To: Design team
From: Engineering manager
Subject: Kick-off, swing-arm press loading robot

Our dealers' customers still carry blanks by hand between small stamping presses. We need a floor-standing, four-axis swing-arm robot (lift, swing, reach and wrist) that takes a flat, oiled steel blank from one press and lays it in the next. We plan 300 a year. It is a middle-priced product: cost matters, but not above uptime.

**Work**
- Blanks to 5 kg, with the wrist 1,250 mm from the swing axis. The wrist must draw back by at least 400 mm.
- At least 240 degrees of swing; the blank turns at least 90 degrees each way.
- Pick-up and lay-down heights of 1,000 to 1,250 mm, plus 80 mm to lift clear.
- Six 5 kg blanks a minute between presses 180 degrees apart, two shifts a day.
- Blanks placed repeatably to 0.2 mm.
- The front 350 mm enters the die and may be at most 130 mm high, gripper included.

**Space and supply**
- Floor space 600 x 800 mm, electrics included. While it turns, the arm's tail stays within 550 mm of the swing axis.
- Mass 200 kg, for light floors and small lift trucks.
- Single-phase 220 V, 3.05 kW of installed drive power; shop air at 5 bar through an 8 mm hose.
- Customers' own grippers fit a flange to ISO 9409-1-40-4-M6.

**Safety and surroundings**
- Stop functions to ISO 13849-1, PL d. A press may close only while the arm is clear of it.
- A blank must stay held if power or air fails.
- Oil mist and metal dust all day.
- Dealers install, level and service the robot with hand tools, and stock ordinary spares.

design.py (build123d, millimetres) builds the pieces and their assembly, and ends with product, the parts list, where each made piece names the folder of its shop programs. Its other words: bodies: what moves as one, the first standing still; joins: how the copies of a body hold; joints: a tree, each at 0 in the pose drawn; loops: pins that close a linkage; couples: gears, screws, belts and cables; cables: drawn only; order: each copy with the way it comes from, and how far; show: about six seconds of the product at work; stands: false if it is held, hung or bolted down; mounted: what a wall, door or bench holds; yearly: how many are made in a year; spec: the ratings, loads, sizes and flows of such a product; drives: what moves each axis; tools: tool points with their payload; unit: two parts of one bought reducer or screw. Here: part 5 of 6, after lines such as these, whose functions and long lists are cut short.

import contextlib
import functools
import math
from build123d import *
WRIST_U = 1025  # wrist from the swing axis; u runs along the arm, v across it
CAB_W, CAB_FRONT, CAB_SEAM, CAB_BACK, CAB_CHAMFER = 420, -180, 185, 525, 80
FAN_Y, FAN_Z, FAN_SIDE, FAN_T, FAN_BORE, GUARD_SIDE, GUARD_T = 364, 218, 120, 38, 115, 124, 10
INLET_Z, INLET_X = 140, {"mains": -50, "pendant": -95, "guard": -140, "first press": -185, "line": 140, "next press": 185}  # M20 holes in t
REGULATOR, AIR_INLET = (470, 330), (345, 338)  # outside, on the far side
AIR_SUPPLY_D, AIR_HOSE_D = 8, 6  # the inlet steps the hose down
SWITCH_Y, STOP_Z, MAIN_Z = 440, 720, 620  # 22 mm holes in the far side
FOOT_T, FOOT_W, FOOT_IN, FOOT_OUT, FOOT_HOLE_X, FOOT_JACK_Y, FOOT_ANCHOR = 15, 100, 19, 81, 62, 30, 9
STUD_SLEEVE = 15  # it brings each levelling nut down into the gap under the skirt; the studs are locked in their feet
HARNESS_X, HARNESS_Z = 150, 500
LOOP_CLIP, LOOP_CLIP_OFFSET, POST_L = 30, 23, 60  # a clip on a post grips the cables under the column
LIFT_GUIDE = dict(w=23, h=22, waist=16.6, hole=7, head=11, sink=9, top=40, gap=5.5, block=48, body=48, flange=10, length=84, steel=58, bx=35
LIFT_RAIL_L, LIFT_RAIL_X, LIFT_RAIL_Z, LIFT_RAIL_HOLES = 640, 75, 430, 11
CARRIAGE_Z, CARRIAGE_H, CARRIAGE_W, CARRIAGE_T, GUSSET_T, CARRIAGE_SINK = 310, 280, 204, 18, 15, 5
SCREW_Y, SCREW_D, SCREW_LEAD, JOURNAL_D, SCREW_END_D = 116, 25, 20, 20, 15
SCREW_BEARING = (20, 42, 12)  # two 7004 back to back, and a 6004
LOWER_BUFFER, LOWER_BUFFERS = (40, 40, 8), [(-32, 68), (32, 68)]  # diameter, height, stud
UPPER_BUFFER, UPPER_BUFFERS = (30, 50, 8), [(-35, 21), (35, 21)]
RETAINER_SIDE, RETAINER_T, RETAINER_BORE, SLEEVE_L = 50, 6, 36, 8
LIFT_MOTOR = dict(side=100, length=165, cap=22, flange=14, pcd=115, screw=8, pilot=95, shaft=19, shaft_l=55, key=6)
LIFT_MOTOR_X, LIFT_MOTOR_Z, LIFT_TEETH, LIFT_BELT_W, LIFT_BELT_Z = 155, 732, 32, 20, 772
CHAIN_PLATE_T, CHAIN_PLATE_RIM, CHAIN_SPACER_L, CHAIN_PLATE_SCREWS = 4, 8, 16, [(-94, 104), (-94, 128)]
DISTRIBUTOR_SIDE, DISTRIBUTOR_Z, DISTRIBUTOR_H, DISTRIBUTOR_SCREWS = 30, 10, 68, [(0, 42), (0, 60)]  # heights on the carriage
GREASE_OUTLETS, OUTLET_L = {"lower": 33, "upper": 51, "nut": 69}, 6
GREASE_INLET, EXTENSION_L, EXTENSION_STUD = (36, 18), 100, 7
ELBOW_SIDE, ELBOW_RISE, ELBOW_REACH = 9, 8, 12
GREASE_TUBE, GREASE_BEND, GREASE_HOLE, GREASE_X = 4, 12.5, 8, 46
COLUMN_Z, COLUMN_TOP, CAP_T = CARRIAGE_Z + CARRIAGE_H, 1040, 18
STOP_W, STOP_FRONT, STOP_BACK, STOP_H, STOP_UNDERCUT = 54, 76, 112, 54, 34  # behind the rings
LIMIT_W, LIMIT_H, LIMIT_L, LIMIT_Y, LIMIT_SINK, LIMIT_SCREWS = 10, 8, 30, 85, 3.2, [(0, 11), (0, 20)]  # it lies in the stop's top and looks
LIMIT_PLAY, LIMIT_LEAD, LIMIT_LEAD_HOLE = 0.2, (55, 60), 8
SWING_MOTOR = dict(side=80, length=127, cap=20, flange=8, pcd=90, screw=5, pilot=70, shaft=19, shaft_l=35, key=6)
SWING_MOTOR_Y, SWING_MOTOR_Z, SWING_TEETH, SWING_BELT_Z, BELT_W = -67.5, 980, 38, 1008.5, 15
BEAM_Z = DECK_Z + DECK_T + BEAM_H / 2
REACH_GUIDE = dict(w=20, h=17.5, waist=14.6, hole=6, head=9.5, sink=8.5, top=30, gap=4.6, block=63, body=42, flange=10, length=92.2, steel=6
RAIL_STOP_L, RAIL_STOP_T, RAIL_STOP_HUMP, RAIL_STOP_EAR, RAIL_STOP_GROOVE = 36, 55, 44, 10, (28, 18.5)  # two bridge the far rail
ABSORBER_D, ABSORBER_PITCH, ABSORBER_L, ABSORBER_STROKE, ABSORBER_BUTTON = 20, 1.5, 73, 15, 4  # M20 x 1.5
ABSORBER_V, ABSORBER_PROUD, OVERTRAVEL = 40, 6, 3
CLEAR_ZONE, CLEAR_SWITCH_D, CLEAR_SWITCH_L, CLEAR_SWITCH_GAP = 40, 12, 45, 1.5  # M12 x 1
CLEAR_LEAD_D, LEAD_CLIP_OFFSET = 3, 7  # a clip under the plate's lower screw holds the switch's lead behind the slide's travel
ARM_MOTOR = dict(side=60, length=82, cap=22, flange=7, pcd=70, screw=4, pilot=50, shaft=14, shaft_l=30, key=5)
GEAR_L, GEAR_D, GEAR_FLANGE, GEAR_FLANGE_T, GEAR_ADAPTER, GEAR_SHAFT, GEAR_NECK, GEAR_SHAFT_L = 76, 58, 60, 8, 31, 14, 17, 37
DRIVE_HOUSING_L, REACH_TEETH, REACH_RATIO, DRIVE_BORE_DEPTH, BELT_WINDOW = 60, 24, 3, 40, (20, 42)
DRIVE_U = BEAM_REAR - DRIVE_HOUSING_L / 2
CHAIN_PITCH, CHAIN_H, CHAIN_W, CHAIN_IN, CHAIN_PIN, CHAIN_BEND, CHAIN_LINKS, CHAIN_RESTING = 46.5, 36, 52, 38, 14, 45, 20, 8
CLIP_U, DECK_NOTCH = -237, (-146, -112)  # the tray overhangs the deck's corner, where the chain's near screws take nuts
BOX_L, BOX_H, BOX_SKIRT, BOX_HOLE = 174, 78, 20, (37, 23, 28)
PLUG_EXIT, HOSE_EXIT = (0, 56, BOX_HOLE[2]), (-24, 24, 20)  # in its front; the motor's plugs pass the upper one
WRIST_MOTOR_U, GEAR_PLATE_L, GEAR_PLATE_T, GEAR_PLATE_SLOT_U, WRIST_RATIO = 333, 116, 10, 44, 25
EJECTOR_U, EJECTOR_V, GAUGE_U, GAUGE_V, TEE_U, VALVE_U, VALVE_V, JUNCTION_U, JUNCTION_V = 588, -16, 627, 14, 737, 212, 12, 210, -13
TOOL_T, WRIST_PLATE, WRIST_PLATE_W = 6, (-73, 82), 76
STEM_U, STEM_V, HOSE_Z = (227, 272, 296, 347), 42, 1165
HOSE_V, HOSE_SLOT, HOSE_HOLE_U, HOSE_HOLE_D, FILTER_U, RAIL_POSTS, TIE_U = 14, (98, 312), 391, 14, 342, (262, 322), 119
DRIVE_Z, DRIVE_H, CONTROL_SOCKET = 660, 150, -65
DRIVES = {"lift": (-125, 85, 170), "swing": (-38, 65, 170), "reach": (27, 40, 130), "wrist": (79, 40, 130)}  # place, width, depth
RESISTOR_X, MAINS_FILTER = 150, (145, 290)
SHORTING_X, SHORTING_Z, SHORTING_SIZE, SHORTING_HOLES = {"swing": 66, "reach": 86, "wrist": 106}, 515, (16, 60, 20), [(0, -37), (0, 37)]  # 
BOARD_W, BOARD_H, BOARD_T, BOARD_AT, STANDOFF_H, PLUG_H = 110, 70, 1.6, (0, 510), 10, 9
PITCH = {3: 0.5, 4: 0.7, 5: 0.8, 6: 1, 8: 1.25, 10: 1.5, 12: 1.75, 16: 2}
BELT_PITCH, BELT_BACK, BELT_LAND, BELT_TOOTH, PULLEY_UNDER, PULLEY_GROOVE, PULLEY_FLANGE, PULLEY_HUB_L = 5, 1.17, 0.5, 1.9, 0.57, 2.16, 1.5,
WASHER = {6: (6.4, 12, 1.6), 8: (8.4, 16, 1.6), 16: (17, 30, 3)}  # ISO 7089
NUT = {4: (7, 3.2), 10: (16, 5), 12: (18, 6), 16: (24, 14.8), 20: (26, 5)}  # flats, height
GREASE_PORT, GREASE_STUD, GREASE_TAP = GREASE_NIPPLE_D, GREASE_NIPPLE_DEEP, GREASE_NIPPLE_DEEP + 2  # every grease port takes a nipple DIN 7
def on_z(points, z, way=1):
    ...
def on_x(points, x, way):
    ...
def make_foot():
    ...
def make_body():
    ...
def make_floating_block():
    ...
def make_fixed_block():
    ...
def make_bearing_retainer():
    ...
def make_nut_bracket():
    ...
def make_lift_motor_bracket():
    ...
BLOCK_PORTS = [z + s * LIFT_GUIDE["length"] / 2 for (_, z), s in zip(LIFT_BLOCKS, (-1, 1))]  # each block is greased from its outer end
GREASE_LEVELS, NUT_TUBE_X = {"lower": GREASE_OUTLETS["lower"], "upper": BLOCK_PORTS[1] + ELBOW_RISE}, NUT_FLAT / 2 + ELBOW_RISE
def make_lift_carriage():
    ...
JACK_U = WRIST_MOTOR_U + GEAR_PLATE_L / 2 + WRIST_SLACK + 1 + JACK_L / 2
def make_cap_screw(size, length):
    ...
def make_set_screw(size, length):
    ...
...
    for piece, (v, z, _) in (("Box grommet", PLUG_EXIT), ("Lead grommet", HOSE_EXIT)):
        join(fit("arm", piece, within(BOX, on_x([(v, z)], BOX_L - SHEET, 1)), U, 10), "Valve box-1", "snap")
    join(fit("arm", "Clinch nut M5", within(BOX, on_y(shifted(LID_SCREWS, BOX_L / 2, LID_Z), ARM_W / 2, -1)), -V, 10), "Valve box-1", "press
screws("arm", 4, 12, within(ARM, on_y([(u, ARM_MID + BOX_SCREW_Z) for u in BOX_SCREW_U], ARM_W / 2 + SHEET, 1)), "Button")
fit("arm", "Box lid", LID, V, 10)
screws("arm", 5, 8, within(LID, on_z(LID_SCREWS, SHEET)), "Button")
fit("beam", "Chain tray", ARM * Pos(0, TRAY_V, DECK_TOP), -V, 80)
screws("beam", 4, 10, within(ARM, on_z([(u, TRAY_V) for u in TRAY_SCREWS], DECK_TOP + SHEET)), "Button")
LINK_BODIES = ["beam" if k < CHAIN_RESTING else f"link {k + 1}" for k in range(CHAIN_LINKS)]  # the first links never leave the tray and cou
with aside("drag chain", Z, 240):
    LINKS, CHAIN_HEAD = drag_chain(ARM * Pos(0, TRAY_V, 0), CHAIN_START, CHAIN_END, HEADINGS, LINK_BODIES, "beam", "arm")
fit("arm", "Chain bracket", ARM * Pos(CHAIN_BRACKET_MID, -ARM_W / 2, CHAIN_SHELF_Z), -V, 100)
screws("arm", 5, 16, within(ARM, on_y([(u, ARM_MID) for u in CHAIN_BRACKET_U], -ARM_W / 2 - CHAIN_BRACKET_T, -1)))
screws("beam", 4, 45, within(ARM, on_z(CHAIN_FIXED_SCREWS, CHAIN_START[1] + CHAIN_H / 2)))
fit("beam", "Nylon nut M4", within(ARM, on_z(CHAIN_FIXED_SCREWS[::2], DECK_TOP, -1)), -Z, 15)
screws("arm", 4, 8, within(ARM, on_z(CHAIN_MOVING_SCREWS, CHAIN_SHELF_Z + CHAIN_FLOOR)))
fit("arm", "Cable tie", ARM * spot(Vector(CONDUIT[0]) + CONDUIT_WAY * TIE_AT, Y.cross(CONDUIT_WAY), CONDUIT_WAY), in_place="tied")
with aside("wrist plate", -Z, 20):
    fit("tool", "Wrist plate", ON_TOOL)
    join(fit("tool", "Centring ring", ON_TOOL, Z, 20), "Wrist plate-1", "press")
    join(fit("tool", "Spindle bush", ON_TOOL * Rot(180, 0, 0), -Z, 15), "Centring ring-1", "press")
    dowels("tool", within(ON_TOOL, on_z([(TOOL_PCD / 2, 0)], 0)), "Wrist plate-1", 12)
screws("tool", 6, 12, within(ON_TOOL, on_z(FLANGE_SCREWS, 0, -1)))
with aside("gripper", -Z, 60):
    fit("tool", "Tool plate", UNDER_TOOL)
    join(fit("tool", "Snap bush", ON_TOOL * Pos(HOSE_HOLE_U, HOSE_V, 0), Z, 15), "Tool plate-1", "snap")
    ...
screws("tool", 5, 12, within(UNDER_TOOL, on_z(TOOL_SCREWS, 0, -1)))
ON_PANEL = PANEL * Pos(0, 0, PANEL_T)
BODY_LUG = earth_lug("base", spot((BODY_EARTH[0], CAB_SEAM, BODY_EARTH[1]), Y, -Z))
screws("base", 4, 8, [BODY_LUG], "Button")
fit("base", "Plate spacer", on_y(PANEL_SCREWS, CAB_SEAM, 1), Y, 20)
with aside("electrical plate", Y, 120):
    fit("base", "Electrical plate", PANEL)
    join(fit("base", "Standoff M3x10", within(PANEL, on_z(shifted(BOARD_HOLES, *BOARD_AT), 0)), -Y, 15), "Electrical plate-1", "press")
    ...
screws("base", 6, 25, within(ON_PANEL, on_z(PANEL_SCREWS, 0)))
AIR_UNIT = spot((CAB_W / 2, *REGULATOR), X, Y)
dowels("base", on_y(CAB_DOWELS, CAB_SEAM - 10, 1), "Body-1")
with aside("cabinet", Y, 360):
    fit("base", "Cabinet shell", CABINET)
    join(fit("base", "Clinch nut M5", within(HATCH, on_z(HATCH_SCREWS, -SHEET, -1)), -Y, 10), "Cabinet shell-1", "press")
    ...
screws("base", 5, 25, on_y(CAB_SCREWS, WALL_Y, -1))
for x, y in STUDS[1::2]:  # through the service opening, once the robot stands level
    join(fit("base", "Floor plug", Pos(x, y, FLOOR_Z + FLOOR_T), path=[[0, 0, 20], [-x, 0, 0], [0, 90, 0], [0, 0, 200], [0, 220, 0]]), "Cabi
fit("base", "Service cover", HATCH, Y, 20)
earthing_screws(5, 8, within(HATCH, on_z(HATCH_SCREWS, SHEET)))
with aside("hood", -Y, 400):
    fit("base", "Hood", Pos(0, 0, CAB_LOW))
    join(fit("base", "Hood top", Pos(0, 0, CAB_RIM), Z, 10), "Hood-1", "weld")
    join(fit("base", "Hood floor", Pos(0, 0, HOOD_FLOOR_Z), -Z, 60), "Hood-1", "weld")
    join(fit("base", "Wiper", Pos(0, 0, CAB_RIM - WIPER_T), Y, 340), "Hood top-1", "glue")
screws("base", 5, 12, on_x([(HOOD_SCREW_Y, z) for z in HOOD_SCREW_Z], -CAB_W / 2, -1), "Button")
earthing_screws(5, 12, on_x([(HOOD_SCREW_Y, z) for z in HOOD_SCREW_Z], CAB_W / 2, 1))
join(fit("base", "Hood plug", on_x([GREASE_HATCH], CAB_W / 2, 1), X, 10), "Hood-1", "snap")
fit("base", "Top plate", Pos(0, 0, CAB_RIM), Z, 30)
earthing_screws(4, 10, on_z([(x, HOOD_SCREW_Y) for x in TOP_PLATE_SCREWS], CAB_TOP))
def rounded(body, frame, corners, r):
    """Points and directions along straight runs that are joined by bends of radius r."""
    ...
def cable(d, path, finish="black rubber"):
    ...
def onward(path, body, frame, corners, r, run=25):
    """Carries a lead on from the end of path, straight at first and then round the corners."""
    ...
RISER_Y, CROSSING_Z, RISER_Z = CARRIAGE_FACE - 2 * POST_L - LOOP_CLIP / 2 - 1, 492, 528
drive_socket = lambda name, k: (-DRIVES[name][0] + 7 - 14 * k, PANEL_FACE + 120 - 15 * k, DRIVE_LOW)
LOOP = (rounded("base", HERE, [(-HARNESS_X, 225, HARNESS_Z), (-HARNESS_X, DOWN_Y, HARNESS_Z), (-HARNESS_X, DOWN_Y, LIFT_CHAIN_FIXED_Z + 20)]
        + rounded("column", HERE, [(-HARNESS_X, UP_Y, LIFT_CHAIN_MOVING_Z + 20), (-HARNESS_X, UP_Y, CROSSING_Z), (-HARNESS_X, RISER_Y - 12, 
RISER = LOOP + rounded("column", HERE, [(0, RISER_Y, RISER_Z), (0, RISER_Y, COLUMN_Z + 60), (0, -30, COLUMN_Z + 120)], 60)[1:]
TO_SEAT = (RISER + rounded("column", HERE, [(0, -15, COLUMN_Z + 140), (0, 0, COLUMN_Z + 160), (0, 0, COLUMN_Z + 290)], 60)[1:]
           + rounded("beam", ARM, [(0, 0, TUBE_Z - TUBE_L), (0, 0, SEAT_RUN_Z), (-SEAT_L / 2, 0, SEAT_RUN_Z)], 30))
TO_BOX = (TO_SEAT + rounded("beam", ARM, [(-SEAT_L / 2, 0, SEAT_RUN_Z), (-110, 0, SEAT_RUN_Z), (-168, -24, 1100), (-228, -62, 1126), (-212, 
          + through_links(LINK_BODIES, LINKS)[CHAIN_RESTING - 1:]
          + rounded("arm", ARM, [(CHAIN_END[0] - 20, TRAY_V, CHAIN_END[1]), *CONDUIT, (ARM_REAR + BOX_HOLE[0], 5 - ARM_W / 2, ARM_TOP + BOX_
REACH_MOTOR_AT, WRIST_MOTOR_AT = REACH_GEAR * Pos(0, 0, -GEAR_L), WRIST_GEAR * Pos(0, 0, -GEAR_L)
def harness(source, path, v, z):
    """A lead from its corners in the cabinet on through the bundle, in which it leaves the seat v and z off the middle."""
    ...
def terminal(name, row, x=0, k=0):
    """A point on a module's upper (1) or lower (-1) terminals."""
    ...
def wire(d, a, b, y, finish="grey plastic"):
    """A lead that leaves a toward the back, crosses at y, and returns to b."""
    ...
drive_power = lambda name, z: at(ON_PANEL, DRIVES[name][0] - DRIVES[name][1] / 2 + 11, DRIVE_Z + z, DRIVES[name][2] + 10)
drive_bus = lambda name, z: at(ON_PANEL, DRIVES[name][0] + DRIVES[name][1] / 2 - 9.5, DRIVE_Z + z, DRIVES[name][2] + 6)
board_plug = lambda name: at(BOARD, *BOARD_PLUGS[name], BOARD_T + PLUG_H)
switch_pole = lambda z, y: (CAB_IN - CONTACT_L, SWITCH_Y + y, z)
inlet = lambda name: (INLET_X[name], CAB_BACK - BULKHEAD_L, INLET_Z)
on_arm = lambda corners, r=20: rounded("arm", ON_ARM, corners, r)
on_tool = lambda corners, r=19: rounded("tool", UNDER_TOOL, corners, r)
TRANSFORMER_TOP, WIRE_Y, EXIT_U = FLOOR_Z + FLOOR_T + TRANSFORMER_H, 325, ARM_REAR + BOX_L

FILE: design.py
wire(6, at(ON_PANEL, MAINS_FILTER[0], MAINS_FILTER[1] + 35, 45), terminal("Contactor", 1, 10), WIRE_Y - 15)
wire(6, terminal("Contactor", -1), terminal("Contactor", -1, 0, 1), WIRE_Y - 20)
wire(6, terminal("Contactor", 1, -10, 1), terminal("Terminal row", 1, 20), WIRE_Y - 15)
for k, name in enumerate(DRIVES):
    wire(5, terminal("Terminal row", 1, 10 - 11 * k), drive_power(name, -45), 400 + 7 * k)
    wire(4, terminal("PLC", 1, -60 + 35 * k), drive_bus(name, -40), 392)
wire(4, drive_power("lift", 10), at(ON_PANEL, RESISTOR_X, DRIVE_Z + 10, 50), 396)
for a, b in zip(DRIVES, list(DRIVES)[1:]):  # the shared DC link
    wire(5, drive_power(a, -8), drive_power(b, -22), 402)
wire(4, terminal("Control breaker", -1), terminal("Power supply", -1), WIRE_Y + 8)
wire(3, terminal("Power supply", 1, 12), terminal("PLC", -1, -60), WIRE_Y - 10)
wire(3, terminal("Power supply", 1, 4), terminal("Safety relay", 1, -5), WIRE_Y - 4)
wire(3, terminal("Power supply", 1, -4), board_plug("supply"), WIRE_Y - 10)
wire(4, terminal("Power supply", -1, -12), terminal("Hold-up module", 1, 22), WIRE_Y + 8)
wire(3, terminal("Power supply", 1, 17), terminal("Safety extension", 1, -8), WIRE_Y + 2)  # mains good
for k, name in enumerate(DRIVES):  # the drives' logic is fed from ahead of the contactors
    wire(3, terminal("Hold-up module", 1, -20 + 10 * k), drive_bus(name, CONTROL_SOCKET), 438)
for name, x in SHORTING_X.items():
    wire(4, drive_power(name, 10), at(ON_PANEL, x, SHORTING_Z + 20, SHORTING_SIZE[2]), 416)
for k, finish in enumerate(("red plastic", "black plastic")):
    lead = terminal("Power supply", 1, -12 - 4 * k)
    cable(2, rounded("base", HERE, [lead, (lead[0], FAN_Y - 20 + 3 * k, lead[2]), (-190, FAN_Y + 3 * k, FAN_Z + 110), (-190, FAN_Y + 3 * k, FAN_Z + FAN_SIDE / 2)], 12), finish)
STOP_IN = terminal("Safety relay", 1, 5)

cable(4, rounded("base", HERE, [switch_pole(STOP_Z, 0), (STOP_IN[0], SWITCH_Y, STOP_Z), (STOP_IN[0], SWITCH_Y, STOP_IN[2]), STOP_IN], 20), "grey plastic")
for k in range(2):
    wire(3, terminal("Safety relay", -1, 5 - 10 * k), terminal("Contactor", 1, -12 + 24 * k, k), WIRE_Y + 2)
wire(4, terminal("PLC", 1, 10), board_plug("PLC"), WIRE_Y - 20)
cable(6, rounded("base", HERE, [inlet("pendant"), (INLET_X["pendant"], 470, INLET_Z), (terminal("PLC", -1, 60)[0], 450, terminal("PLC", -1)[2]), terminal("PLC", -1, 60)], 24), "grey plastic")
wire(3, terminal("Safety relay", -1), terminal("PLC", -1, 30), WIRE_Y - 4)
LINE_IN = terminal("PLC", -1, -45)
cable(4, rounded("base", HERE, [inlet("line"), (INLET_X["line"], 492, INLET_Z), (INLET_X["line"], 492, 300), (LINE_IN[0], 450, LINE_IN[2]), LINE_IN], 16), "grey plastic")

# stop circuit: the four sockets, the read-back of contactors and permit relays, the drives' safe stop, and the brakes' supply
for name, end in (("pendant", terminal("Safety relay", -1, -10)), ("guard", terminal("Safety relay", -1, 18))):
    cable(5, rounded("base", HERE, [inlet(name), (INLET_X[name], 480, INLET_Z), (end[0], 460, end[2]), end], 20), "yellow plastic")
for j, name in enumerate(("first press", "next press")):
    relays = (2 * j, 2 * j + 1)
    for k, end in enumerate([terminal("Safety extension", -1, 5 - 10 * j), *(terminal("Permit relay", -1, 0, k) for k in relays)]):
        cable(4, rounded("base", HERE, [inlet(name), (INLET_X[name], 482 - 6 * k, INLET_Z), (INLET_X[name], 482 - 6 * k, 290 + 6 * k), (end[0], 420 + 20 * j, end[2]), end], 16), "yellow plastic")
    for k in relays:
        wire(4, terminal("Safety extension", 1, -4 + 2 * k), terminal("Permit relay", 1, 0, k), WIRE_Y + 12 + 5 * k)
for k in range(2):
    wire(3, terminal("Contactor", -1, 17, k), terminal("Safety relay", -1, -19 + 4 * k), WIRE_Y + 8)
    wire(3, board_plug("contactors"), terminal("Contactor", 1, 19 - 38 * k, k), WIRE_Y - 26)
wire(3, terminal("Contactor", -1, -14), terminal("Contactor", -1, 10, 1), WIRE_Y - 28)
for k, name in enumerate(DRIVES):
    wire(4, terminal("Safety relay", 1, 9 + 4 * k), drive_bus(name, 35), 430, "yellow plastic")
wire(3, at(ON_PANEL, RESISTOR_X, DRIVE_Z - 50, 50), terminal("Safety relay", 1, -9), WIRE_Y + 4)
for name in ("lift", "swing"):
    wire(3, drive_bus(name, 0), board_plug("drives"), 410)

# earth: from the inlet to the terminals, and from there to plate, body, cabinet and lift carriage
earth_terminal = lambda k: terminal("Terminal row", -1, 20 - 10 * k)
barrel = lambda lug: at(lug, 0, 15, 2.5 - LUG_T)
for k, lug in enumerate((PLATE_LUG, BODY_LUG)):
    (x, _, z), end = earth_terminal(k), barrel(lug)
    cable(3, rounded("base", HERE, [earth_terminal(k), (x, 260, z), (x, 260, end[2]), (x, *end[1:]), end], 11), "green plastic")
(FLOOR_LEAD_X, _, EARTH_Z), FLOOR_END, CARRIAGE_END = earth_terminal(2), barrel(FLOOR_LUG), barrel(CARRIAGE_LUG)
cable(3, rounded("base", HERE, [earth_terminal(2), (FLOOR_LEAD_X, FLOOR_END[1], EARTH_Z), (FLOOR_LEAD_X, *FLOOR_END[1:]), FLOOR_END], 11), "green plastic")
cable(3, onward(harness([earth_terminal(3), (earth_terminal(3)[0], 335, EARTH_Z), (-110, 335, 440)], LOOP, 0, 9.5), "column", HERE, [(0, *CARRIAGE_END[1:]), CARRIAGE_END], 11, CARRIAGE_END[2] - RISER_Z), "green plastic")
EARTH_IN = (INLET_X["mains"] + 6, CAB_BACK - BULKHEAD_L, INLET_Z)
cable(3, rounded("base", HERE, [EARTH_IN, (EARTH_IN[0], WIRE_Y, INLET_Z), (earth_terminal(4)[0], WIRE_Y, EARTH_Z), earth_terminal(4)], 11), "green plastic")

# air into the cabinet
AIR_IN, AIR_OUT = (CAB_W / 2 + AIR_INLET_PROUD, *AIR_INLET), (CAB_W / 2 - BULKHEAD_L, *AIR_INLET)
cable(AIR_SUPPLY_D, rounded("base", HERE, [at(AIR_UNIT, -20, AIR_INLET[1] - REGULATOR[1], 25), (AIR_IN[0] + 40, *AIR_INLET), AIR_IN], 26), "blue plastic")

# lift motor: power, brake and encoder
LIFT_POWER, LIFT_ENCODER = at(LIFT_DRIVE, *power_outlet(LIFT_MOTOR)), at(LIFT_DRIVE, *encoder_outlet(LIFT_MOTOR))
for d, source, x, z in ((8, [drive_socket("lift", 0)], -4, 0), (4, [board_plug("lift brake"), (44, 345, BOARD_AT[1] - 12)], 4, -12)):
    x, z = LIFT_POWER[0] + x, HARNESS_Z + z
    down = [(*source[0][:2], z)] if d == 8 else []
    cable(d, rounded("base", HERE, [*source, *down, (x, 255, z), (x, 0, z), (x, 0, LIFT_POWER[2] + 40), (x, LIFT_POWER[1], LIFT_POWER[2] + 40), (x, *LIFT_POWER[1:])], 27))
SOURCE = drive_socket("lift", 1)
cable(6, rounded("base", HERE, [SOURCE, (*SOURCE[:2], HARNESS_Z + 9), (HARNESS_X - 8, 255, HARNESS_Z + 9), (HARNESS_X - 8, 20, HARNESS_Z + 9), (LIFT_ENCODER[0], 20, LIFT_ENCODER[2]), LIFT_ENCODER], 21))

# swing motor: power, brake and encoder
SWING_POWER, SWING_ENCODER = at(SWING_DRIVE, *power_outlet(SWING_MOTOR)), at(SWING_DRIVE, *encoder_outlet(SWING_MOTOR))
cable(7, onward(harness([drive_socket("swing", 0)], RISER, -10, 3.7), "column", HERE,
                [(SWING_POWER[0], -12, COLUMN_Z + 230), (SWING_POWER[0], -12, SWING_POWER[2] + 30), (*SWING_POWER[:2], SWING_POWER[2] + 30), SWING_POWER], 24))
cable(4, onward(harness([board_plug("swing brake"), (-44, 352, BOARD_AT[1] - 12), (-44, 352, BOARD_AT[1] - 70), (-100, 352, BOARD_AT[1] - 70)], RISER, 10, -8), "column", HERE,
                [(SWING_POWER[0] - 6, -6, COLUMN_Z + 220), (SWING_POWER[0], -6, SWING_POWER[2] + 20), (SWING_POWER[0], SWING_POWER[1] + 6, SWING_POWER[2] + 20), (SWING_POWER[0], SWING_POWER[1] + 6, SWING_POWER[2])], 14))
cable(5, onward(harness([drive_socket("swing", 1)], RISER, -10, -3.2), "column", HERE, [(-73, SWING_MOTOR_Y, COLUMN_Z + 195), (-73, *SWING_ENCODER[1:]), SWING_ENCODER], 18))

# the swing's limit switch and the arm-clear switch
to_safety = lambda x: [terminal("Safety extension", 1, x), at(Pos(terminal("Safety extension", 1, x)), 0, 30, 0)]
LIMIT_END = at(LIMIT, 0, LIMIT_L - LIMIT_W / 2, LIMIT_H / 2)
cable(3, onward(harness(to_safety(5), RISER, -4, -8.5), "column", HERE,
                [(*LIMIT_LEAD, COLUMN_Z + 220), (*LIMIT_LEAD, COLUMN_TOP + 14), (42, STOP_BACK + 12, COLUMN_TOP + 24), (0, STOP_BACK + 12, LIMIT_END[2]), LIMIT_END], 11))
through_clip = lambda z, v=0: [(CLIP_U + u, v - 12 - CLIP_OFFSET, DECK_TOP - 7.5 + z) for u in (25, -20)]
(RISE_U, RISE_V, _), UNDER_BEAM, BEHIND_SWITCH = at(ARM.inverse() * LEAD_CLIP, 0, LEAD_CLIP_OFFSET, CLEAR_LEAD_D / 2 + 1), DECK_TOP - CLEAR_LEAD_D, CLEAR_SWITCH_END + 16
cable(CLEAR_LEAD_D, onward(harness(to_safety(8), TO_SEAT, 6.4, 0), "beam", ARM,  # through the reach motor's clip, and under the rear rail stop
                           [(-185, -10, 1121), *through_clip(-0.5, 4.8), (RISE_U, 0, UNDER_BEAM), (RISE_U, RISE_V, UNDER_BEAM), (RISE_U, RISE_V, BEAM_Z),
                            (CLEAR_SWITCH_U - 30, BEHIND_SWITCH, BEAM_Z), (CLEAR_SWITCH_U, BEHIND_SWITCH, BEAM_Z), (CLEAR_SWITCH_U, CLEAR_SWITCH_END, BEAM_Z)], 11))

# grease lines from the distributor through the carriage to the lift's blocks and nut
grease_line = lambda corners: cable(GREASE_TUBE, rounded("column", Pos(0, 0, CARRIAGE_Z), corners, GREASE_BEND), "white plastic")
from_outlet = lambda name, x: [(math.copysign(DISTRIBUTOR_SIDE / 2 + OUTLET_L, x), DISTRIBUTOR_Y, GREASE_OUTLETS[name]), (x, DISTRIBUTOR_Y, GREASE_OUTLETS[name])]
for s in (-1, 1):
    x, elbow, low, high = s * GREASE_X, s * (LIFT_RAIL_X - ELBOW_REACH), BLOCK_PORTS[0] - ELBOW_RISE, GREASE_LEVELS["upper"]
    grease_line([*from_outlet("lower", x), (x, ELBOW_Y, GREASE_LEVELS["lower"]), (x, ELBOW_Y, low), (elbow, ELBOW_Y, low)])
    grease_line([*from_outlet("upper", x), (x, DISTRIBUTOR_Y, high), (x, ELBOW_Y, high), (elbow, ELBOW_Y, high)])
grease_line([*from_outlet("nut", NUT_TUBE_X), (NUT_TUBE_X, SCREW_Y - ELBOW_REACH, GREASE_OUTLETS["nut"])])

# reach motor
REACH_POWER, REACH_ENCODER = at(ARM.inverse() * REACH_MOTOR_AT, *power_outlet(ARM_MOTOR)), at(ARM.inverse() * REACH_MOTOR_AT, *encoder_outlet(ARM_MOTOR))
cable(6, onward(harness([drive_socket("reach", 0)], TO_SEAT, 9.6, 3.2), "beam", ARM, [(-185, -15, 1124), *through_clip(2.7), (-325, -55, 1126), (DRIVE_U, -105, REACH_POWER[2] - 2), REACH_POWER], 21))
cable(5, onward(harness([drive_socket("reach", 1)], TO_SEAT, 9.6, -3.2), "beam", ARM, [(-185, -15, 1118), *through_clip(-3.2), (-325, -62, 1121), (*REACH_ENCODER[:2], 1121), REACH_ENCODER], 17))

# through the drag chain to the box, and on to the wrist motor
WRIST_POWER, WRIST_ENCODER = at(ON_ARM.inverse() * WRIST_MOTOR_AT, *power_outlet(ARM_MOTOR)), at(ON_ARM.inverse() * WRIST_MOTOR_AT, *encoder_outlet(ARM_MOTOR))
UPPER_EXIT, (EXIT_V, LOWER_EXIT, _) = PLUG_EXIT[1], HOSE_EXIT
cable(6, onward(harness([drive_socket("wrist", 0)], TO_BOX, -3.2, 3.2), "arm", ON_ARM, [(215, -3, UPPER_EXIT), (EXIT_U + 3, -3, UPPER_EXIT), (*WRIST_POWER[:2], WRIST_POWER[2] - 14), WRIST_POWER], 21, 30))
cable(5, onward(harness([drive_socket("wrist", 1)], TO_BOX, -3.2, -3.2), "arm", ON_ARM,
                [(215, 3.2, UPPER_EXIT), (EXIT_U + 3, 3.2, UPPER_EXIT), (EXIT_U + 16, 3.2, BOX_H + 16), (EXIT_U + 6, 0, WRIST_ENCODER[2] - 45), (EXIT_U + 6, 0, WRIST_ENCODER[2]), WRIST_ENCODER], 17, 38))
cable(5, onward(harness([board_plug("arm"), (-44, 345, BOARD_AT[1] + 10), (-44, 345, BOARD_AT[1] + 55), (-90, 345, BOARD_AT[1] + 55)], TO_BOX, 3.2, 3.2), "arm", ON_ARM, [(JUNCTION_U - 20, JUNCTION_V, 15)], 17, 22))
cable(AIR_HOSE_D, onward(harness([AIR_OUT, (-100, *AIR_INLET)], TO_BOX, 3.2, -3.2), "arm", ON_ARM, [(VALVE_U - 42, VALVE_V, 14)], 21, 47))
cable(3, on_arm([(JUNCTION_U + 10, JUNCTION_V, 24), (JUNCTION_U + 10, JUNCTION_V, 42), (VALVE_U + 24, VALVE_V, 42), (VALVE_U + 24, VALVE_V, VALVE_H + 6)], 11))
past_gearhead = lambda z: [(EXIT_U - 22, EXIT_V, LOWER_EXIT + z), (EXIT_U + 14, EXIT_V, LOWER_EXIT + z), (WRIST_MOTOR_U - GEAR_FLANGE / 2, -35, LOWER_EXIT + z), (JACK_U - 5, -35, LOWER_EXIT + z)]
cable(3, on_arm([(JUNCTION_U + 20, JUNCTION_V - 4, 20), *past_gearhead(5.5), (470, -6, 8), (555, 0, 14), (GAUGE_U - 26, 8, GAUGE_Z + 12), (GAUGE_U - GAUGE_SIDE / 2, 8, GAUGE_Z + 12)], 12))

# air and vacuum; the hoses are drawn as cables, and the passages in the bought fittings are left out
cable(6, on_arm([(VALVE_U - 14, VALVE_V, VALVE_H + 4), (VALVE_U - 14, VALVE_V, 60), *past_gearhead(0), (450, EJECTOR_V, 6), (EJECTOR_U - 80, EJECTOR_V, EJECTOR_Z), (EJECTOR_U - 57, EJECTOR_V, EJECTOR_Z)], 19))
cable(4, on_arm([(VALVE_U - 14, VALVE_V + BLOW_V, VALVE_H + 4), (VALVE_U - 14, VALVE_V + BLOW_V, 48), *past_gearhead(-5.5), (450, -9, 3), (EJECTOR_U, 0, 5), (EJECTOR_U + 38, 10, EJECTOR_Z), (EJECTOR_U + 38, EJECTOR_V + 8, EJECTOR_Z)], 13))
cable(6, on_arm([(EJECTOR_U + 58, EJECTOR_V, EJECTOR_Z), (EJECTOR_U + 75, EJECTOR_V, EJECTOR_Z), (TEE_U - 38, -9, TEE_H / 2), (TEE_U - 21, -9, TEE_H / 2)]))
cable(4, on_arm([(GAUGE_U + 6, GAUGE_V - 6, GAUGE_Z - 5), (TEE_U - 34, 9, TEE_H / 2), (TEE_U - 21, 9, TEE_H / 2)]))
FILTER_AXIS = (HOSE_V, FILTER_Z)
cable(6, on_arm([(TEE_U + 22, 0, TEE_H / 2), (TEE_U + 60, 0, TEE_H / 2), (WRIST_U - 70, 0, 28), (WRIST_U, 0, 22), (WRIST_U, 0, 0)], 20)
      + on_tool([(0, 0, 12), (0, 0, -15), (62, 8, -15), (128, HOSE_V, TOOL_T / 2), (255, HOSE_V, TOOL_T / 2), (FILTER_U - 48, *FILTER_AXIS), (FILTER_U - 28, *FILTER_AXIS)], 21))
cable(6, on_tool([(FILTER_U + 28, *FILTER_AXIS), (HOSE_HOLE_U + 1.5, *FILTER_AXIS), (HOSE_HOLE_U + 1.5, HOSE_V, -8), (FORK_U + 8, 6, FORK_Z + 8)], 20))
for s in (-1, 1):
    cable(6, on_tool([(FORK_U - 2, s * (STEM_V - 20), HOSE_DROP), (FORK_U - 2, s * STEM_V, HOSE_DROP), (STEM_U[-1] + STEM_PORT + 1, s * STEM_V, HOSE_DROP)], 20))
    for a, b in zip(STEM_U, STEM_U[1:]):
        cable(6, on_tool([(a + STEM_PORT + 1, s * STEM_V, HOSE_DROP), (b - STEM_PORT - 1, s * STEM_V, HOSE_DROP)]))
cable(6, on_tool([(STEM_U[0] - STEM_PORT - 1, -STEM_V, HOSE_DROP), (STEM_U[0] - 48, -STEM_V, HOSE_DROP), (STEM_U[0] - 48, STEM_V, HOSE_DROP), (STEM_U[0] - STEM_PORT - 1, STEM_V, HOSE_DROP)], 38))


# ================================================================ product
WHITE, GREY, RED, ORANGE = "#e9eaea paint", "#8d9296 paint", "#9c2f2c paint", "#e47a06 paint"
NATURAL, BLACK, SILVER, STEEL, DARK = "aluminium", "black anodise", "#dcdcdc paint", "bright steel", "#34333a plastic"
LIFT_RAIL, REACH_RAIL = "profile rail and carriage 25, standard, 640 long, 26.5 kN", "profile rail and carriage 20, long flanged, 800 long, 21.2 kN"
BALL_SCREW, THRUST_BEARING = "ball screw and nut 25 x 20, thread 564 long, 16 kN", "angular contact ball bearing 7004, 20 x 42 x 12, sealed"
LIFT_SERVO = "AC servo motor 220 V 1.5 kW, 4.8 N m, 14.3 peak, 5000 rpm, with 24 V brake and absolute encoder"
SWING_SERVO = "AC servo motor 220 V 750 W, 2.4 N m, 7.2 peak, with 24 V brake of 2.5 N m and absolute encoder"
ARM_SERVO = "AC servo motor 220 V 400 W, 1.27 N m, 3.8 peak, with absolute encoder"
REACH_GEARHEAD = f"planetary gearbox size 60, {REACH_RATIO} to 1"
WRIST_GEARHEAD = f"planetary gearbox size 60, {WRIST_RATIO} to 1, 40 N m, long nose with taper rollers, shaft 16, 2800 N radial"
STRAIN_WAVE = "strain wave reducer, hollow unit 32, 80 to 1, 118 N m, bore 36"
DRAG_CHAIN, EJECTOR, FAN_GUARD = "drag chain 25 x 38, pitch 46.5, with end brackets", "in-line vacuum ejector with silencer, non-return valve and blow-off port, -85 kPa, 6 mm", "fan guard 120 with filter mat"
STOP_BUTTON, MAIN_SWITCH = "latching mushroom stop switch 22 mm, two NC contacts, 24 V 3 A", "lockable main switch 22 mm, 2 poles, 230 V 25 A"
CUP, MANIFOLD = "oil-grip bellows suction cup 22 on a sprung stem M10 x 1", "vacuum manifold rail on two posts, with its fork fitting"
DRIVE_HAS = ", with 24 V logic supply, safe torque off, dynamic brake, DC link terminals and encoder battery"


def made(folder, material, finish, **words):
    return {"folder": folder, "material": material, "finish": finish, **words}


def bought(name, finish, grams, **words):
    return {"bought": name, "finish": finish, "grams": grams, **words}


def threads(places, d, length, pitch=None, male=False):
    return [{"male": male, "d": d, "pitch": pitch or PITCH[d], "from": at(place, 0, 0, 0), "to": at(place, 0, 0, -length)} for place in places]


def bore_thread(d, pitch, length):
    return threads([Pos(0, 0, length)], d, length, pitch)


def bought_pulley(teeth, belt, bore, key, grams, more=""):
    return bought(f"timing pulley HTD 5M, {teeth} teeth, {belt} mm belt, bore {bore}, keyway{more}", NATURAL, grams, threads=threads([set_screw_place(belt, bore, key)], 5, 4.7))


def bought_belt(teeth, centres, width, cord="glass"):
    count = belt_teeth(teeth, centres)
    return bought(f"timing belt round-tooth 5 mm, {width} wide, {count * BELT_PITCH} long, {count} teeth, {cord} cord", "black rubber", round(count * width * 0.017), material="rubber", flexible=True)


def hinge(name, on, place, way, moves=None, **words):
    return {"name": name, "type": "hinge", "on": on, "moves": moves or name, "at": at(place, 0, 0, 0), "axis": listed(way), **words}


def chain_hinges(bodies, links, headings, on, way, first=0):
    before, turns = [on, *bodies], [0, *headings]
    return [hinge(bodies[k], before[k], links[k], way, limp=True, range=[round(turns[k] - headings[k] + limit, 1) for limit in (-2, CHAIN_BEND + 2)]) for k in range(first, len(bodies))]


from_carriage = lambda lift: [180 - heading for heading in lift_chain_headings(lift)[::-1]]  # the lift's chain is counted from its moving end
CHAINS = {"reach": (chain_headings, LINK_BODIES, CHAIN_RESTING), "lift": (from_carriage, LIFT_LINK_BODIES[::-1], 1)}


def link_bends(axis, place):
    headings, bodies, first = CHAINS[axis]
    now, posed = headings(place), headings(0)
    return {bodies[k]: round(now[k] - now[k - 1] - posed[k] + posed[k - 1], 2) for k in range(first + 1, len(bodies) - 1)}


def stroke(axis, start, end, seconds):
    count = round(abs(end - start) / 25)
    places = [round(start + (end - start) * (k + 1) / count, 1) for k in range(count)]
    return [{"move": {axis: place, **link_bends(axis, place)}, "seconds": round(seconds / count, 3), "steady": True} for place in places]


PIECES = {
    "Foot": made("foot", "mild steel S235", RED, threads=threads(on_z([(0, 0)], FOOT_T), 16, FOOT_T)),
    "Body": made("body", "aluminium A356", GREY),
    "Hood": made("hood", "steel DC01", WHITE),
    "Hood top": made("hood_top", "steel DC01", WHITE),
    "Hood floor": made("hood_floor", "steel DC01", WHITE),
    "Top plate": made("top_plate", "steel DC01", WHITE),
    "Wiper": made("wiper", "rubber NBR", "black rubber"),
    "Cabinet shell": made("cabinet_shell", "steel DC01", WHITE),
    "Cabinet roof": made("cabinet_roof", "steel DC01", WHITE),
    "Cabinet floor": made("cabinet_floor", "steel DC01", WHITE),
    "Service cover": made("service_cover", "steel DC01", WHITE),
    "Electrical plate": made("electrical_plate", "galvanised steel DX51D", "zinc steel"),
    "Interface board": made("interface_board", "FR4", "green plastic"),
    "Floating block": made("floating_block", "aluminium 6061-T6", NATURAL),
    "Fixed block": made("fixed_block", "aluminium 6061-T6", NATURAL),
    "Bearing retainer": made("bearing_retainer", "aluminium 6061-T6", NATURAL),
    "Nut bracket": made("nut_bracket", "aluminium 6061-T6", NATURAL),
    "Lift motor bracket": made("lift_motor_bracket", "aluminium 6061-T6", NATURAL),
    "Lift carriage": made("lift_carriage", "cast iron", GREY),
    "Column": made("column", "aluminium A356", WHITE),
    "Access cover": made("access_cover", "aluminium 5052-H32", WHITE),
    "Column cap": made("column_cap", "aluminium 6061-T6", WHITE),
    "Reducer ring": made("reducer_ring", "aluminium 6061-T6", NATURAL),
    "Swing motor mount": made("swing_motor_mount", "aluminium 6061-T6", NATURAL),
    "Output hub": made("output_hub", "aluminium 6061-T6", NATURAL),
    "Arm seat": made("arm_seat", "aluminium 6061-T6", NATURAL),
    "Deck": made("deck", "aluminium 6061-T6", NATURAL),
    "Cable tube": made("cable_tube", "acetal (POM)", "white plastic"),
    "Stop dog": made("stop_dog", "steel C45", "blackened steel"),
    "Swing stop": made("swing_stop", "structural steel S355", WHITE),
    "Chain plate": made("chain_plate", "galvanised steel DX51D", "zinc steel"),
    "Beam": made("beam", "aluminium 6063-T6", NATURAL),
    "Drive housing": made("drive_housing", "aluminium 6061-T6", BLACK),
    "Idler housing": made("idler_housing", "aluminium 6061-T6", BLACK),
    "Idler axle": made("idler_axle", "steel C45", "blackened steel"),
    "End stop": made("end_stop", "aluminium 6061-T6", NATURAL),
    "Rail stop": made("rail_stop", "aluminium 6061-T6", NATURAL, threads=threads(on_x([(-ABSORBER_V, 0)], RAIL_STOP_L / 2, 1), ABSORBER_D, RAIL_STOP_L, ABSORBER_PITCH)),
    "Switch plate": made("switch_plate", "galvanised steel DX51D", "zinc steel"),
    "Chain tray": made("chain_tray", "steel DC01", ORANGE),
    "Cheek": made("cheek", "aluminium 6061-T6", NATURAL),
    "Long cheek": made("long_cheek", "aluminium 6061-T6", NATURAL),
    "Saddle": made("saddle", "aluminium 6061-T6", NATURAL),
    "Belt block": made("belt_block", "aluminium 6061-T6", NATURAL),
    "Belt clamp": made("belt_clamp", "aluminium 6061-T6", NATURAL),
    "Arm bar": made("arm_bar", "aluminium 6061-T6", NATURAL),
    "Gearhead plate": made("gearhead_plate", "aluminium 6061-T6", NATURAL),
    "Jack block": made("jack_block", "aluminium 6061-T6", NATURAL),
    "Wrist housing": made("wrist_housing", "aluminium 6061-T6", NATURAL),
    "Wrist plate": made("wrist_plate", "aluminium 6061-T6", NATURAL),
    "Wrist stop": made("wrist_stop", "aluminium 6061-T6", NATURAL),
    "Tool plate": made("tool_plate", "aluminium 6061-T6", NATURAL),
    "Upper arm": made("upper_arm", "aluminium 6063-T6", WHITE),
    "Rear cap": made("rear_cap", "aluminium 6061-T6", WHITE),
    "Valve box": made("valve_box", "steel DC01", ORANGE),
    "Box lid": made("box_lid", "steel DC01", ORANGE),
    "Chain bracket": made("chain_bracket", "steel DC01", ORANGE),
    "Wrist spindle": made("wrist_spindle", "steel C45", "bright steel"),
    "Levelling stud": {"bought": "ROD M16x95"},
    "Nut M16": {"bought": "ISO4032 M16"},
    "Nylon nut M4": {"bought": "ISO10511 M4"},
    "Thin nut M10x1": {"bought": "ISO4035 M10x1"},
    "Thin nut M12x1": {"bought": "ISO4035 M12x1"},
    "Washer M16": {"bought": "ISO7089 M16"},
    "Dowel 6x16": {"bought": "ISO2338 6x16"},
    "Dowel 6x12": {"bought": "ISO2338 6x12"},
    "Set screw M5x5": {"bought": "ISO4026 M5x5", "finish": "black steel"},
    "Set screw M5x30": {"bought": "ISO4026 M5x30", "finish": "black steel"},
    "Set screw M8x8": {"bought": "ISO4026 M8x8", "finish": "stainless steel"},
    "Countersunk screw M3x8": {"bought": "ISO10642 M3x8"},
    "Clinch nut M5": {"bought": "CLINCH M5"},
    "Standoff M3x10": {"bought": "STANDOFF M3x10"},
    "Floating bearing inner ring": {"bought": "BEARING 6004"},
    "Floating bearing outer ring": {"bought": "BEARING 6004"},
    "Idler bearing inner ring": {"bought": "BEARING 6901"},
    "Idler bearing outer ring": {"bought": "BEARING 6901"},
    "Wrist bearing inner ring": {"bought": "BEARING 6804"},
    "Wrist bearing outer ring": {"bought": "BEARING 6804"},
    "Thrust bearing inner ring": bought(THRUST_BEARING, STEEL, 22),
    "Thrust bearing outer ring": bought(THRUST_BEARING, STEEL, 46),
    "Lift rail": bought(LIFT_RAIL, STEEL, 2050),
    "Lift block": bought(LIFT_RAIL, STEEL, 510, threads=threads(block_holes(LIFT_GUIDE), 6, LIFT_GUIDE["deep"]) + threads(GUIDE_PORTS["lift"], GREASE_PORT, GREASE_TAP)),
    "Reach rail": bought(REACH_RAIL, STEEL, 1760),
    "Reach block": bought(REACH_RAIL, STEEL, 520, threads=threads(block_holes(REACH_GUIDE), 6, REACH_GUIDE["deep"]) + threads(GUIDE_PORTS["reach"], GREASE_PORT, GREASE_TAP)),
    "Ball screw": bought(BALL_SCREW, STEEL, 2310, threads=threads(on_z([(0, 0)], LOCK_NUT_Z + LOCK_NUT_H + 2), JOURNAL_D, LOCK_NUT_H + 4, 1, True)),
    "Ball nut": bought(BALL_SCREW, STEEL, 680, threads=threads(NUT_PORT, GREASE_PORT, GREASE_TAP)),
    "Grease nipple": bought("grease nipple M6, DIN 71412 A, straight", "zinc steel", 3.1, material="zinc steel", threads=threads([HERE], GREASE_PORT, GREASE_STUD, male=True)),
    "Grease elbow": bought("high-pressure push-in swivel elbow M6, for 4 mm grease line", "nickel", 8, threads=threads([HERE], GREASE_PORT, GREASE_STUD, male=True)),
    "Grease distributor": bought("progressive grease distributor, inlet M10 x 1, five push-in outlets 4 mm", NATURAL, 190, threads=threads(DISTRIBUTOR_PORT, 10, EXTENSION_STUD + 2, 1)),
    "Nipple extension": bought("grease point extension M10 x 1 to M6, 100 long", "zinc steel", 78,
                               threads=threads([HERE], 10, EXTENSION_STUD, 1, True) + threads([Pos(0, 0, EXTENSION_L)], GREASE_PORT, GREASE_TAP)),
    "Screw sleeve": bought("ground spacer sleeve 20 x 26 x 8", STEEL, 13),
    "Screw lock nut": bought("precision lock nut M20 x 1, 32 x 10", "black steel", 35, threads=bore_thread(JOURNAL_D, 1, LOCK_NUT_H)),
    "Spindle lock nut": bought("slim self-locking bearing nut M20 x 1, 28 x 5", "black steel", 11, threads=bore_thread(JOURNAL_D, 1, 5)),
    "Circlip": bought("shaft circlip DIN 471 20 x 1.2", "black steel", 1.3),
    "Lower lift buffer": bought("polyurethane buffer 40 x 40, 90 Shore A, with stud M8", "#d8c690 rubber", 80, threads=threads([HERE], 8, 13, male=True)),
    "Upper lift buffer": bought("polyurethane buffer 30 x 50, 95 Shore A, with stud M8", "#d8c690 rubber", 55, threads=threads([HERE], 8, 13, male=True)),
    "Swing buffer": bought("polyurethane buffer pad 16 x 16 x 10, 95 Shore A", "#d8c690 rubber", 3, material="TPU"),
    "Wrist pad": bought("polyurethane buffer pad 20 x 40 x 7, 95 Shore A", "#d8c690 rubber", 7, material="TPU"),
    "Shock absorber": bought("hydraulic shock absorber M20 x 1.5, stroke 15, 59 J", "nickel", 150, threads=threads([HERE], ABSORBER_D, ABSORBER_L, ABSORBER_PITCH, True)),
    "Absorber nut": bought("thin lock nut M20 x 1.5", "nickel", 9, threads=bore_thread(ABSORBER_D, ABSORBER_PITCH, NUT[20][1])),
    "Centring ring": bought("ground centring ring 25 h6 x 10 x 9.5", STEEL, 30),
    "Stud sleeve": bought("round steel spacer M16 x 15, outside 30", "zinc steel", 56),
    "Chain spacer": bought("round steel spacer M6 x 16", "zinc steel", 10),
    "Floor plug": bought("snap-in blanking plug for a 40 mm hole in 2.5 mm sheet", "black plastic", 3, material="PA6"),
    "Arm plug": bought("snap-in blanking plug for a 40 mm hole in 3 mm sheet", "#e9eaea plastic", 3, material="PA6"),
    "Hood plug": bought("snap-in blanking plug for a 40 mm hole in 1.5 mm sheet", "#e9eaea plastic", 3, material="PA6"),
    "Clip post": bought("male-female hexagon standoff M6 x 60 + 10, 10 across flats, steel", "zinc steel", 40, threads=threads([HERE], 6, POST_STUD, male=True) + threads([Pos(0, 0, POST_L)], 6, POST_TAP)),
    "Cord grip": bought("saddle cord grip with pad for a 20 x 13 bundle, two M4", "black plastic", 5, material="PA6"),
    "Seat grommet": bought("self-adhesive EPDM foam strip 12 x 18, two lengths of 56", "black rubber", 3, material="foam"),
    "Loop clip": bought("P-clip 30 mm, for M6", "grey plastic", 4, material="PA6"),
    "Spindle bush": bought("ribbed push-in hose bush for a 10 mm bore", "black plastic", 0.4, material="PA6"),
    "Snap bush": bought("snap bush for a 14 mm hole in 6 mm plate", "white plastic", 0.6, material="PA6"),
    "Lead bush": bought("push-in rubber cable bush for an 8 mm hole", "black rubber", 0.5, material="rubber"),
    "End buffer": bought("rubber buffer 10 x 10 with stud M4", "black rubber", 3, threads=threads([HERE], 4, 7, male=True)),
    "Lift motor case": bought(LIFT_SERVO, SILVER, 3600),
    "Lift motor encoder": bought(LIFT_SERVO, DARK, 900),
    "Lift motor rotor": bought(LIFT_SERVO, STEEL, 1100),
    "Swing motor case": bought(SWING_SERVO, SILVER, 2250),
    "Swing motor encoder": bought(SWING_SERVO, DARK, 200),
    "Swing motor rotor": bought(SWING_SERVO, STEEL, 550),
    "400 W motor case": bought(ARM_SERVO, SILVER, 850),
    "400 W motor encoder": bought(ARM_SERVO, DARK, 120),

    "400 W motor rotor": bought(ARM_SERVO, STEEL, 230),
    "Reach gearhead case": bought(REACH_GEARHEAD, "#2c2a30 paint", 420, threads=threads(GEAR_THREADS, 5, GEAR_FLANGE_T)),
    "Reach gearhead adapter": bought(REACH_GEARHEAD, SILVER, 220, threads=threads(ADAPTER_THREADS, 4, 12)),
    "Reach gearhead sun": bought(REACH_GEARHEAD, STEEL, 110),
    "Reach gearhead output": bought(REACH_GEARHEAD, STEEL, 230),
    "Wrist gearhead case": bought(WRIST_GEARHEAD, "#2c2a30 paint", 740, threads=threads(GEAR_THREADS, 5, GEAR_FLANGE_T)),
    "Wrist gearhead adapter": bought(WRIST_GEARHEAD, SILVER, 220, threads=threads(ADAPTER_THREADS, 4, 12)),
    "Wrist gearhead sun": bought(WRIST_GEARHEAD, STEEL, 110),
    "Wrist gearhead output": bought(WRIST_GEARHEAD, STEEL, 370, threads=threads(SHAFT_END, 5, SHAFT_END_TAP)),
    "Reducer housing": bought(STRAIN_WAVE, STEEL, 3060),
    "Reducer output": bought(STRAIN_WAVE, STEEL, 900, threads=threads(OUTPUT_THREADS, 5, 10)),
    "Reducer input": bought(STRAIN_WAVE, STEEL, 400, threads=threads(INPUT_THREADS, 4, 6.8)),
    "Screw pulley": bought_pulley(LIFT_TEETH, LIFT_BELT_W, SCREW_END_D, 5, 115, ", one flange"),
    "Lift motor pulley": bought_pulley(LIFT_TEETH, LIFT_BELT_W, LIFT_MOTOR["shaft"], LIFT_MOTOR["key"], 115),
    "Swing motor pulley": bought_pulley(SWING_TEETH, BELT_W, SWING_MOTOR["shaft"], SWING_MOTOR["key"], 135),
    "Reach pulley": bought_pulley(REACH_TEETH, BELT_W, GEAR_SHAFT, 5, 55),
    "Wrist pulley": bought("steel timing pulley HTD 5M, 24 teeth, 20 mm belt, bore 16, keyway", "black steel", 165),
    "Shaft end washer": bought("shaft end washer 5.5 x 22 x 2", "black steel", 6),
    "Input pulley": bought("timing pulley HTD 5M, 38 teeth, 15 mm belt, bore 36, six holes on 45, one flange", NATURAL, 85),
    "Idler pulley": bought("toothed idler pulley HTD 5M, 24 teeth, 15 mm belt, for two 6901", NATURAL, 32),
    "Spindle pulley": bought("timing pulley HTD 5M, 40 teeth, 20 mm belt, bore 20, keyway", NATURAL, 175),
    "Lift belt": bought_belt(*BELTS["lift"], "steel"),
    "Swing belt": bought_belt(*BELTS["swing"]),
    "Reach belt": bought_belt(*BELTS["reach"], "steel"),
    "Wrist belt": bought_belt(*BELTS["wrist"], "steel"),
    "Idler sleeve": bought("bearing spacer 12 x 15 x 7.5", STEEL, 4),
    "Idler spacer": bought("bearing spacer 12 x 15 x 3", STEEL, 2),
    "Lower wrist spacer": bought("bearing spacer 20 x 23.5 x 2.5", STEEL, 2),
    "Upper wrist spacer": bought("bearing spacer 20 x 23.5 x 2.5, ground to suit", STEEL, 2),
    "Spindle shim": bought("shim ring 20 x 23.5 x 1", STEEL, 1),
    "Spindle key": bought("parallel key DIN6885 A 6 x 6 x 20", STEEL, 5),
    "Tube plug": bought("ribbed tube plug 80 x 50", "#e9eaea plastic", 12, material="LDPE"),
    "Cable clip": bought("P-clip 13 mm, for M4", "grey plastic", 2, material="PA6"),
    "Lead clip": bought("coated steel P-clip 3 mm, for M4", "zinc steel", 1.2),
    "Box grommet": bought("rubber grommet for a 28 mm hole", "black rubber", 3, material="rubber"),
    "Lead grommet": bought("rubber grommet for a 20 mm hole", "black rubber", 2, material="rubber"),
    "Plate grommet": bought("rubber grommet for a 50 mm hole", "black rubber", 6, material="rubber"),
    "Harness gland": bought("split snap-in cable gland with a strain relief clamp, for a 50 mm hole", "black plastic", 25, material="PA6"),
    "Chain link": bought(DRAG_CHAIN, DARK, 30, material="PA6-GF30"),
    "Chain fixed end": bought(DRAG_CHAIN, DARK, 32, material="PA6-GF30"),
    "Chain moving end": bought(DRAG_CHAIN, DARK, 32, material="PA6-GF30"),
    "Chain pivot": bought(DRAG_CHAIN, "#ffd200 plastic", 1, material="PA6-GF30"),
    "Vacuum valve": bought("twin solenoid valve 3/2, one normally open and one normally shut, 24 V 2 x 2.5 W, push-in ports", SILVER, 170),
    "Junction block": bought("sensor and valve junction block, 24 V, 4 ways", DARK, 35),
    "Ejector": bought(EJECTOR, NATURAL, 35),
    "Ejector silencer": bought(EJECTOR, DARK, 20),
    "Vacuum switch": bought("digital vacuum switch 24 V, 0 to -1 bar, on its bracket", "#c9ccc4 plastic", 55),
    "Hose tee": bought("push-in Y fitting, 6 and 4 mm", DARK, 12),
    "Vacuum filter": bought("in-line vacuum filter, 6 mm, in its holder", "#d9dde0 plastic", 14),
    "Hose cleat": bought("hose cleat for M3", "white plastic", 1),
    "Cable tie": bought("cable tie 4.8 wide", "black plastic", 0.6, material="PA6"),
    "Cup stem": bought(CUP, "#cbbfb4 nickel", 38, threads=threads(on_z([(0, 0)], 24), 10, 24, 1, True)),
    "Suction cup": bought(CUP, "#ece6d2 rubber", 2, material="rubber NBR"),
    "Manifold": bought(MANIFOLD, NATURAL, 35, threads=threads(POST_THREADS, 4, 9)),
    "Manifold fork": bought(MANIFOLD, DARK, 14),
    "Plate spacer": bought("round steel spacer M6 x 12", "zinc steel", 8),
    "DIN rail": bought("top hat rail 35 x 7.5, 300 long", "zinc steel", 100),
    "Long DIN rail": bought("top hat rail 35 x 7.5, 354 long", "zinc steel", 118),
    "PLC": bought("PLC 24 V 15 W, four-axis motion bus, 16 inputs, 16 outputs", DARK, 650),
    "Safety relay": bought("programmable safety relay 24 V 4 W, 20 inputs, 4 safe outputs with delay, PL e", "yellow plastic", 240),
    "Safety extension": bought("extension of the safety relay on its side bus, 24 V 2 W, 16 inputs, 4 safe outputs, PL e", "yellow plastic", 130),
    "Arm-clear switch": bought("inductive safety sensor M12 x 1, 45 long, 24 V, two OSSD outputs, 4 mm on all metals, PL d", "nickel", 30,
                               threads=threads([HERE], CLEAR_SWITCH_D, CLEAR_SWITCH_L, 1, True)),
    "Swing limit switch": bought("flat inductive sensor 10 x 30 x 8, 24 V, NC, 1.5 mm on all metals", DARK, 8),
    "Permit relay": bought("force-guided relay on a DIN socket, coil 24 V, 2 NO and 2 NC, 6 A, EN 61810-3", "yellow plastic", 70),
    "Power supply": bought("DIN rail power supply 230 V to 24 V 10 A, with mains-good contact", SILVER, 600),
    "Hold-up module": bought("capacitor hold-up module 24 V 10 A, 300 J, for DIN rail", SILVER, 450),
    "Breaker": bought("circuit breaker 2 poles 230 V 20 A", "white plastic", 240),
    "Control breaker": bought("circuit breaker 1 pole 230 V 6 A", "white plastic", 120),
    "Contactor": bought("contactor 3 poles 230 V 25 A with mirror contact, coil 24 V", "grey plastic", 380),
    "Terminal row": bought("row of ten terminal blocks 4 mm2, with earth terminals", "grey plastic", 120),
    "Lift servo drive": bought("AC servo drive 230 V 1.5 kW, 9 A, 27 A peak" + DRIVE_HAS, DARK, 1800),
    "Swing servo drive": bought("AC servo drive 230 V 750 W, 5.5 A, 17 A peak" + DRIVE_HAS, DARK, 1400),
    "Reach servo drive": bought("AC servo drive 230 V 400 W, 2.8 A, 9 A peak" + DRIVE_HAS, DARK, 900),
    "Wrist servo drive": bought("AC servo drive 230 V 400 W, 2.8 A, 9 A peak" + DRIVE_HAS, DARK, 900),
    "Braking resistor": bought("braking resistor 40 ohm 200 W with thermal switch", NATURAL, 400),
    "Dynamic brake resistor": bought("three-phase resistor 3 x 47 ohm, 20 W, 500 J a pulse", NATURAL, 45),
    "Mains filter": bought("mains filter 250 V 20 A", "zinc steel", 350),
    "Air regulator": bought("air filter regulator G1/4, 0.5 to 8 bar, with 8 mm push-in fittings, on its bracket", SILVER, 260),
    "Transformer": bought("autotransformer 220 V with taps, 3.5 kVA", GREY, 15000),
    "Fan": bought("axial fan 120 x 120 x 38, 24 V 7 W, 185 m3/h", DARK, 260),
    "Fan guard": bought(FAN_GUARD, "#2e3138 plastic", 45),
    "Filter mat": bought(FAN_GUARD, "#17171a plastic", 4),
    "Air inlet": bought("reducing bulkhead push-in fitting, 8 mm outside to 6 mm inside, M20 x 1.5", "nickel", 45, threads=threads([HERE], 20, BULKHEAD_L, 1.5, True)),
    "Mains inlet": bought("panel plug 3 poles 250 V 25 A, M20 x 1.5", DARK, 30, threads=threads([HERE], 20, BULKHEAD_L, 1.5, True)),
    "Signal socket": bought("panel socket 12 poles 24 V, M20 x 1.5", "nickel", 35, threads=threads([HERE], 20, BULKHEAD_L, 1.5, True)),
    "Bulkhead nut": bought("panel nut M20 x 1.5", "nickel", 9, threads=bore_thread(20, 1.5, NUT[20][1])),
    "Stop button": bought(STOP_BUTTON, "red plastic", 35, threads=threads([HERE], 22, BULKHEAD_L, 1.5, True)),
    "Main switch": bought(MAIN_SWITCH, "red plastic", 45, threads=threads([HERE], 22, BULKHEAD_L, 1.5, True)),
    "Stop contacts": bought(STOP_BUTTON, DARK, 70, threads=bore_thread(22, 1.5, BULKHEAD_L)),
    "Switch contacts": bought(MAIN_SWITCH, DARK, 70, threads=bore_thread(22, 1.5, BULKHEAD_L)),
    "Earth lug": bought("ring terminal M4 for 4 mm2", "tin", 1, material="copper"),
    "Toothed washer M4": bought("toothed lock washer DIN 6798 A 4.3", "zinc steel", 0.2),
    "Toothed washer M5": bought("toothed lock washer DIN 6798 A 5.3", "zinc steel", 0.3),
    **FASTENERS,
}

if __name__ == "__main__":
    assembly = Compound(children=[
        *[place * make_foot() for place in PLACES["Foot"]],  # Foot
        *[place * make_stud() for place in PLACES["Levelling stud"]],  # Levelling stud
        *[place * make_nut(16) for place in PLACES["Nut M16"]],  # Nut M16
        *[place * make_ring(*WASHER[16]) for place in PLACES["Washer M16"]],  # Washer M16
        *[place * make_ring(*WASHER[16][:2], STUD_SLEEVE) for place in PLACES["Stud sleeve"]],  # Stud sleeve
        PLACES["Cap screw M12x16"][0] * make_cap_screw(12, 16),  # Cap screw M12x16-1
        PLACES["Body"][0] * make_body(),  # Body-1
        *[place * make_rail("lift") for place in PLACES["Lift rail"]],  # Lift rail
        *[place * make_cap_screw(6, 25) for place in PLACES["Cap screw M6x25"]],  # Cap screw M6x25
        *[place * make_guide_block("lift") for place in PLACES["Lift block"]],  # Lift block
        PLACES["Ball screw"][0] * make_ball_screw(),  # Ball screw-1
        PLACES["Ball nut"][0] * make_ball_nut(),  # Ball nut-1
        PLACES["Nut bracket"][0] * make_nut_bracket(),  # Nut bracket-1
        PLACES["Fixed block"][0] * make_fixed_block(),  # Fixed block-1
        *[place * make_inner_ring(*SCREW_BEARING) for place in PLACES["Thrust bearing inner ring"]],  # Thrust bearing inner ring
        *[place * make_outer_ring(*SCREW_BEARING) for place in PLACES["Thrust bearing outer ring"]],  # Thrust bearing outer ring
        PLACES["Bearing retainer"][0] * make_bearing_retainer(),  # Bearing retainer-1
        *[place * make_cap_screw(5, 16) for place in PLACES["Cap screw M5x16"]],  # Cap screw M5x16
        PLACES["Screw sleeve"][0] * make_ring(JOURNAL_D + 0.05, 26, SLEEVE_L),  # Screw sleeve-1
        PLACES["Screw lock nut"][0] * make_lock_nut(32, LOCK_NUT_H),  # Screw lock nut-1
        PLACES["Screw pulley"][0] * make_pulley(LIFT_TEETH, LIFT_BELT_W, SCREW_END_D, 5, flanges=(-1,)),  # Screw pulley-1
        *[place * make_set_screw(5, 5) for place in PLACES["Set screw M5x5"]],  # Set screw M5x5
        *[place * make_set_screw(8, 8) for place in PLACES["Set screw M8x8"]],  # Set screw M8x8
        PLACES["Floating bearing inner ring"][0] * make_inner_ring(*SCREW_BEARING),  # Floating bearing inner ring-1
        PLACES["Floating bearing outer ring"][0] * make_outer_ring(*SCREW_BEARING),  # Floating bearing outer ring-1
        PLACES["Circlip"][0] * make_circlip(),  # Circlip-1
        PLACES["Floating block"][0] * make_floating_block(),  # Floating block-1
        *[place * make_buffer(*LOWER_BUFFER) for place in PLACES["Lower lift buffer"]],  # Lower lift buffer
        *[place * make_buffer(*UPPER_BUFFER) for place in PLACES["Upper lift buffer"]],  # Upper lift buffer
        *[place * make_cap_screw(8, 80) for place in PLACES["Cap screw M8x80"]],  # Cap screw M8x80
        PLACES["Lift motor bracket"][0] * make_lift_motor_bracket(),  # Lift motor bracket-1
        PLACES["Lift motor case"][0] * make_motor_case("lift"),  # Lift motor case-1
        PLACES["Lift motor encoder"][0] * make_motor_encoder("lift"),  # Lift motor encoder-1
        PLACES["Lift motor rotor"][0] * make_motor_rotor("lift"),  # Lift motor rotor-1
        *[place * make_cap_screw(8, 25) for place in PLACES["Cap screw M8x25"]],  # Cap screw M8x25
        PLACES["Lift motor pulley"][0] * make_pulley(LIFT_TEETH, LIFT_BELT_W, LIFT_MOTOR["shaft"], LIFT_MOTOR["key"]),  # Lift motor pulley-1
        *[place * make_ring(*WASHER[8]) for place in PLACES["Washer M8"]],  # Washer M8
        PLACES["Lift belt"][0] * make_belt(*BELTS["lift"]),  # Lift belt-1
        PLACES["Lift carriage"][0] * make_lift_carriage(),  # Lift carriage-1
        *[place * make_grease_elbow() for place in PLACES["Grease elbow"]],  # Grease elbow
        PLACES["Grease distributor"][0] * make_grease_distributor(),  # Grease distributor-1
        PLACES["Nipple extension"][0] * make_nipple_extension(),  # Nipple extension-1
        *[place * make_grease_nipple() for place in PLACES["Grease nipple"]],  # Grease nipple
        *[place * make_cap_screw(6, 20) for place in PLACES["Cap screw M6x20"]],  # Cap screw M6x20
        *[place * make_cap_screw(8, 30) for place in PLACES["Cap screw M8x30"]],  # Cap screw M8x30
        *[place * make_ring(6.4, 12, CHAIN_SPACER_L) for place in PLACES["Chain spacer"]],  # Chain spacer
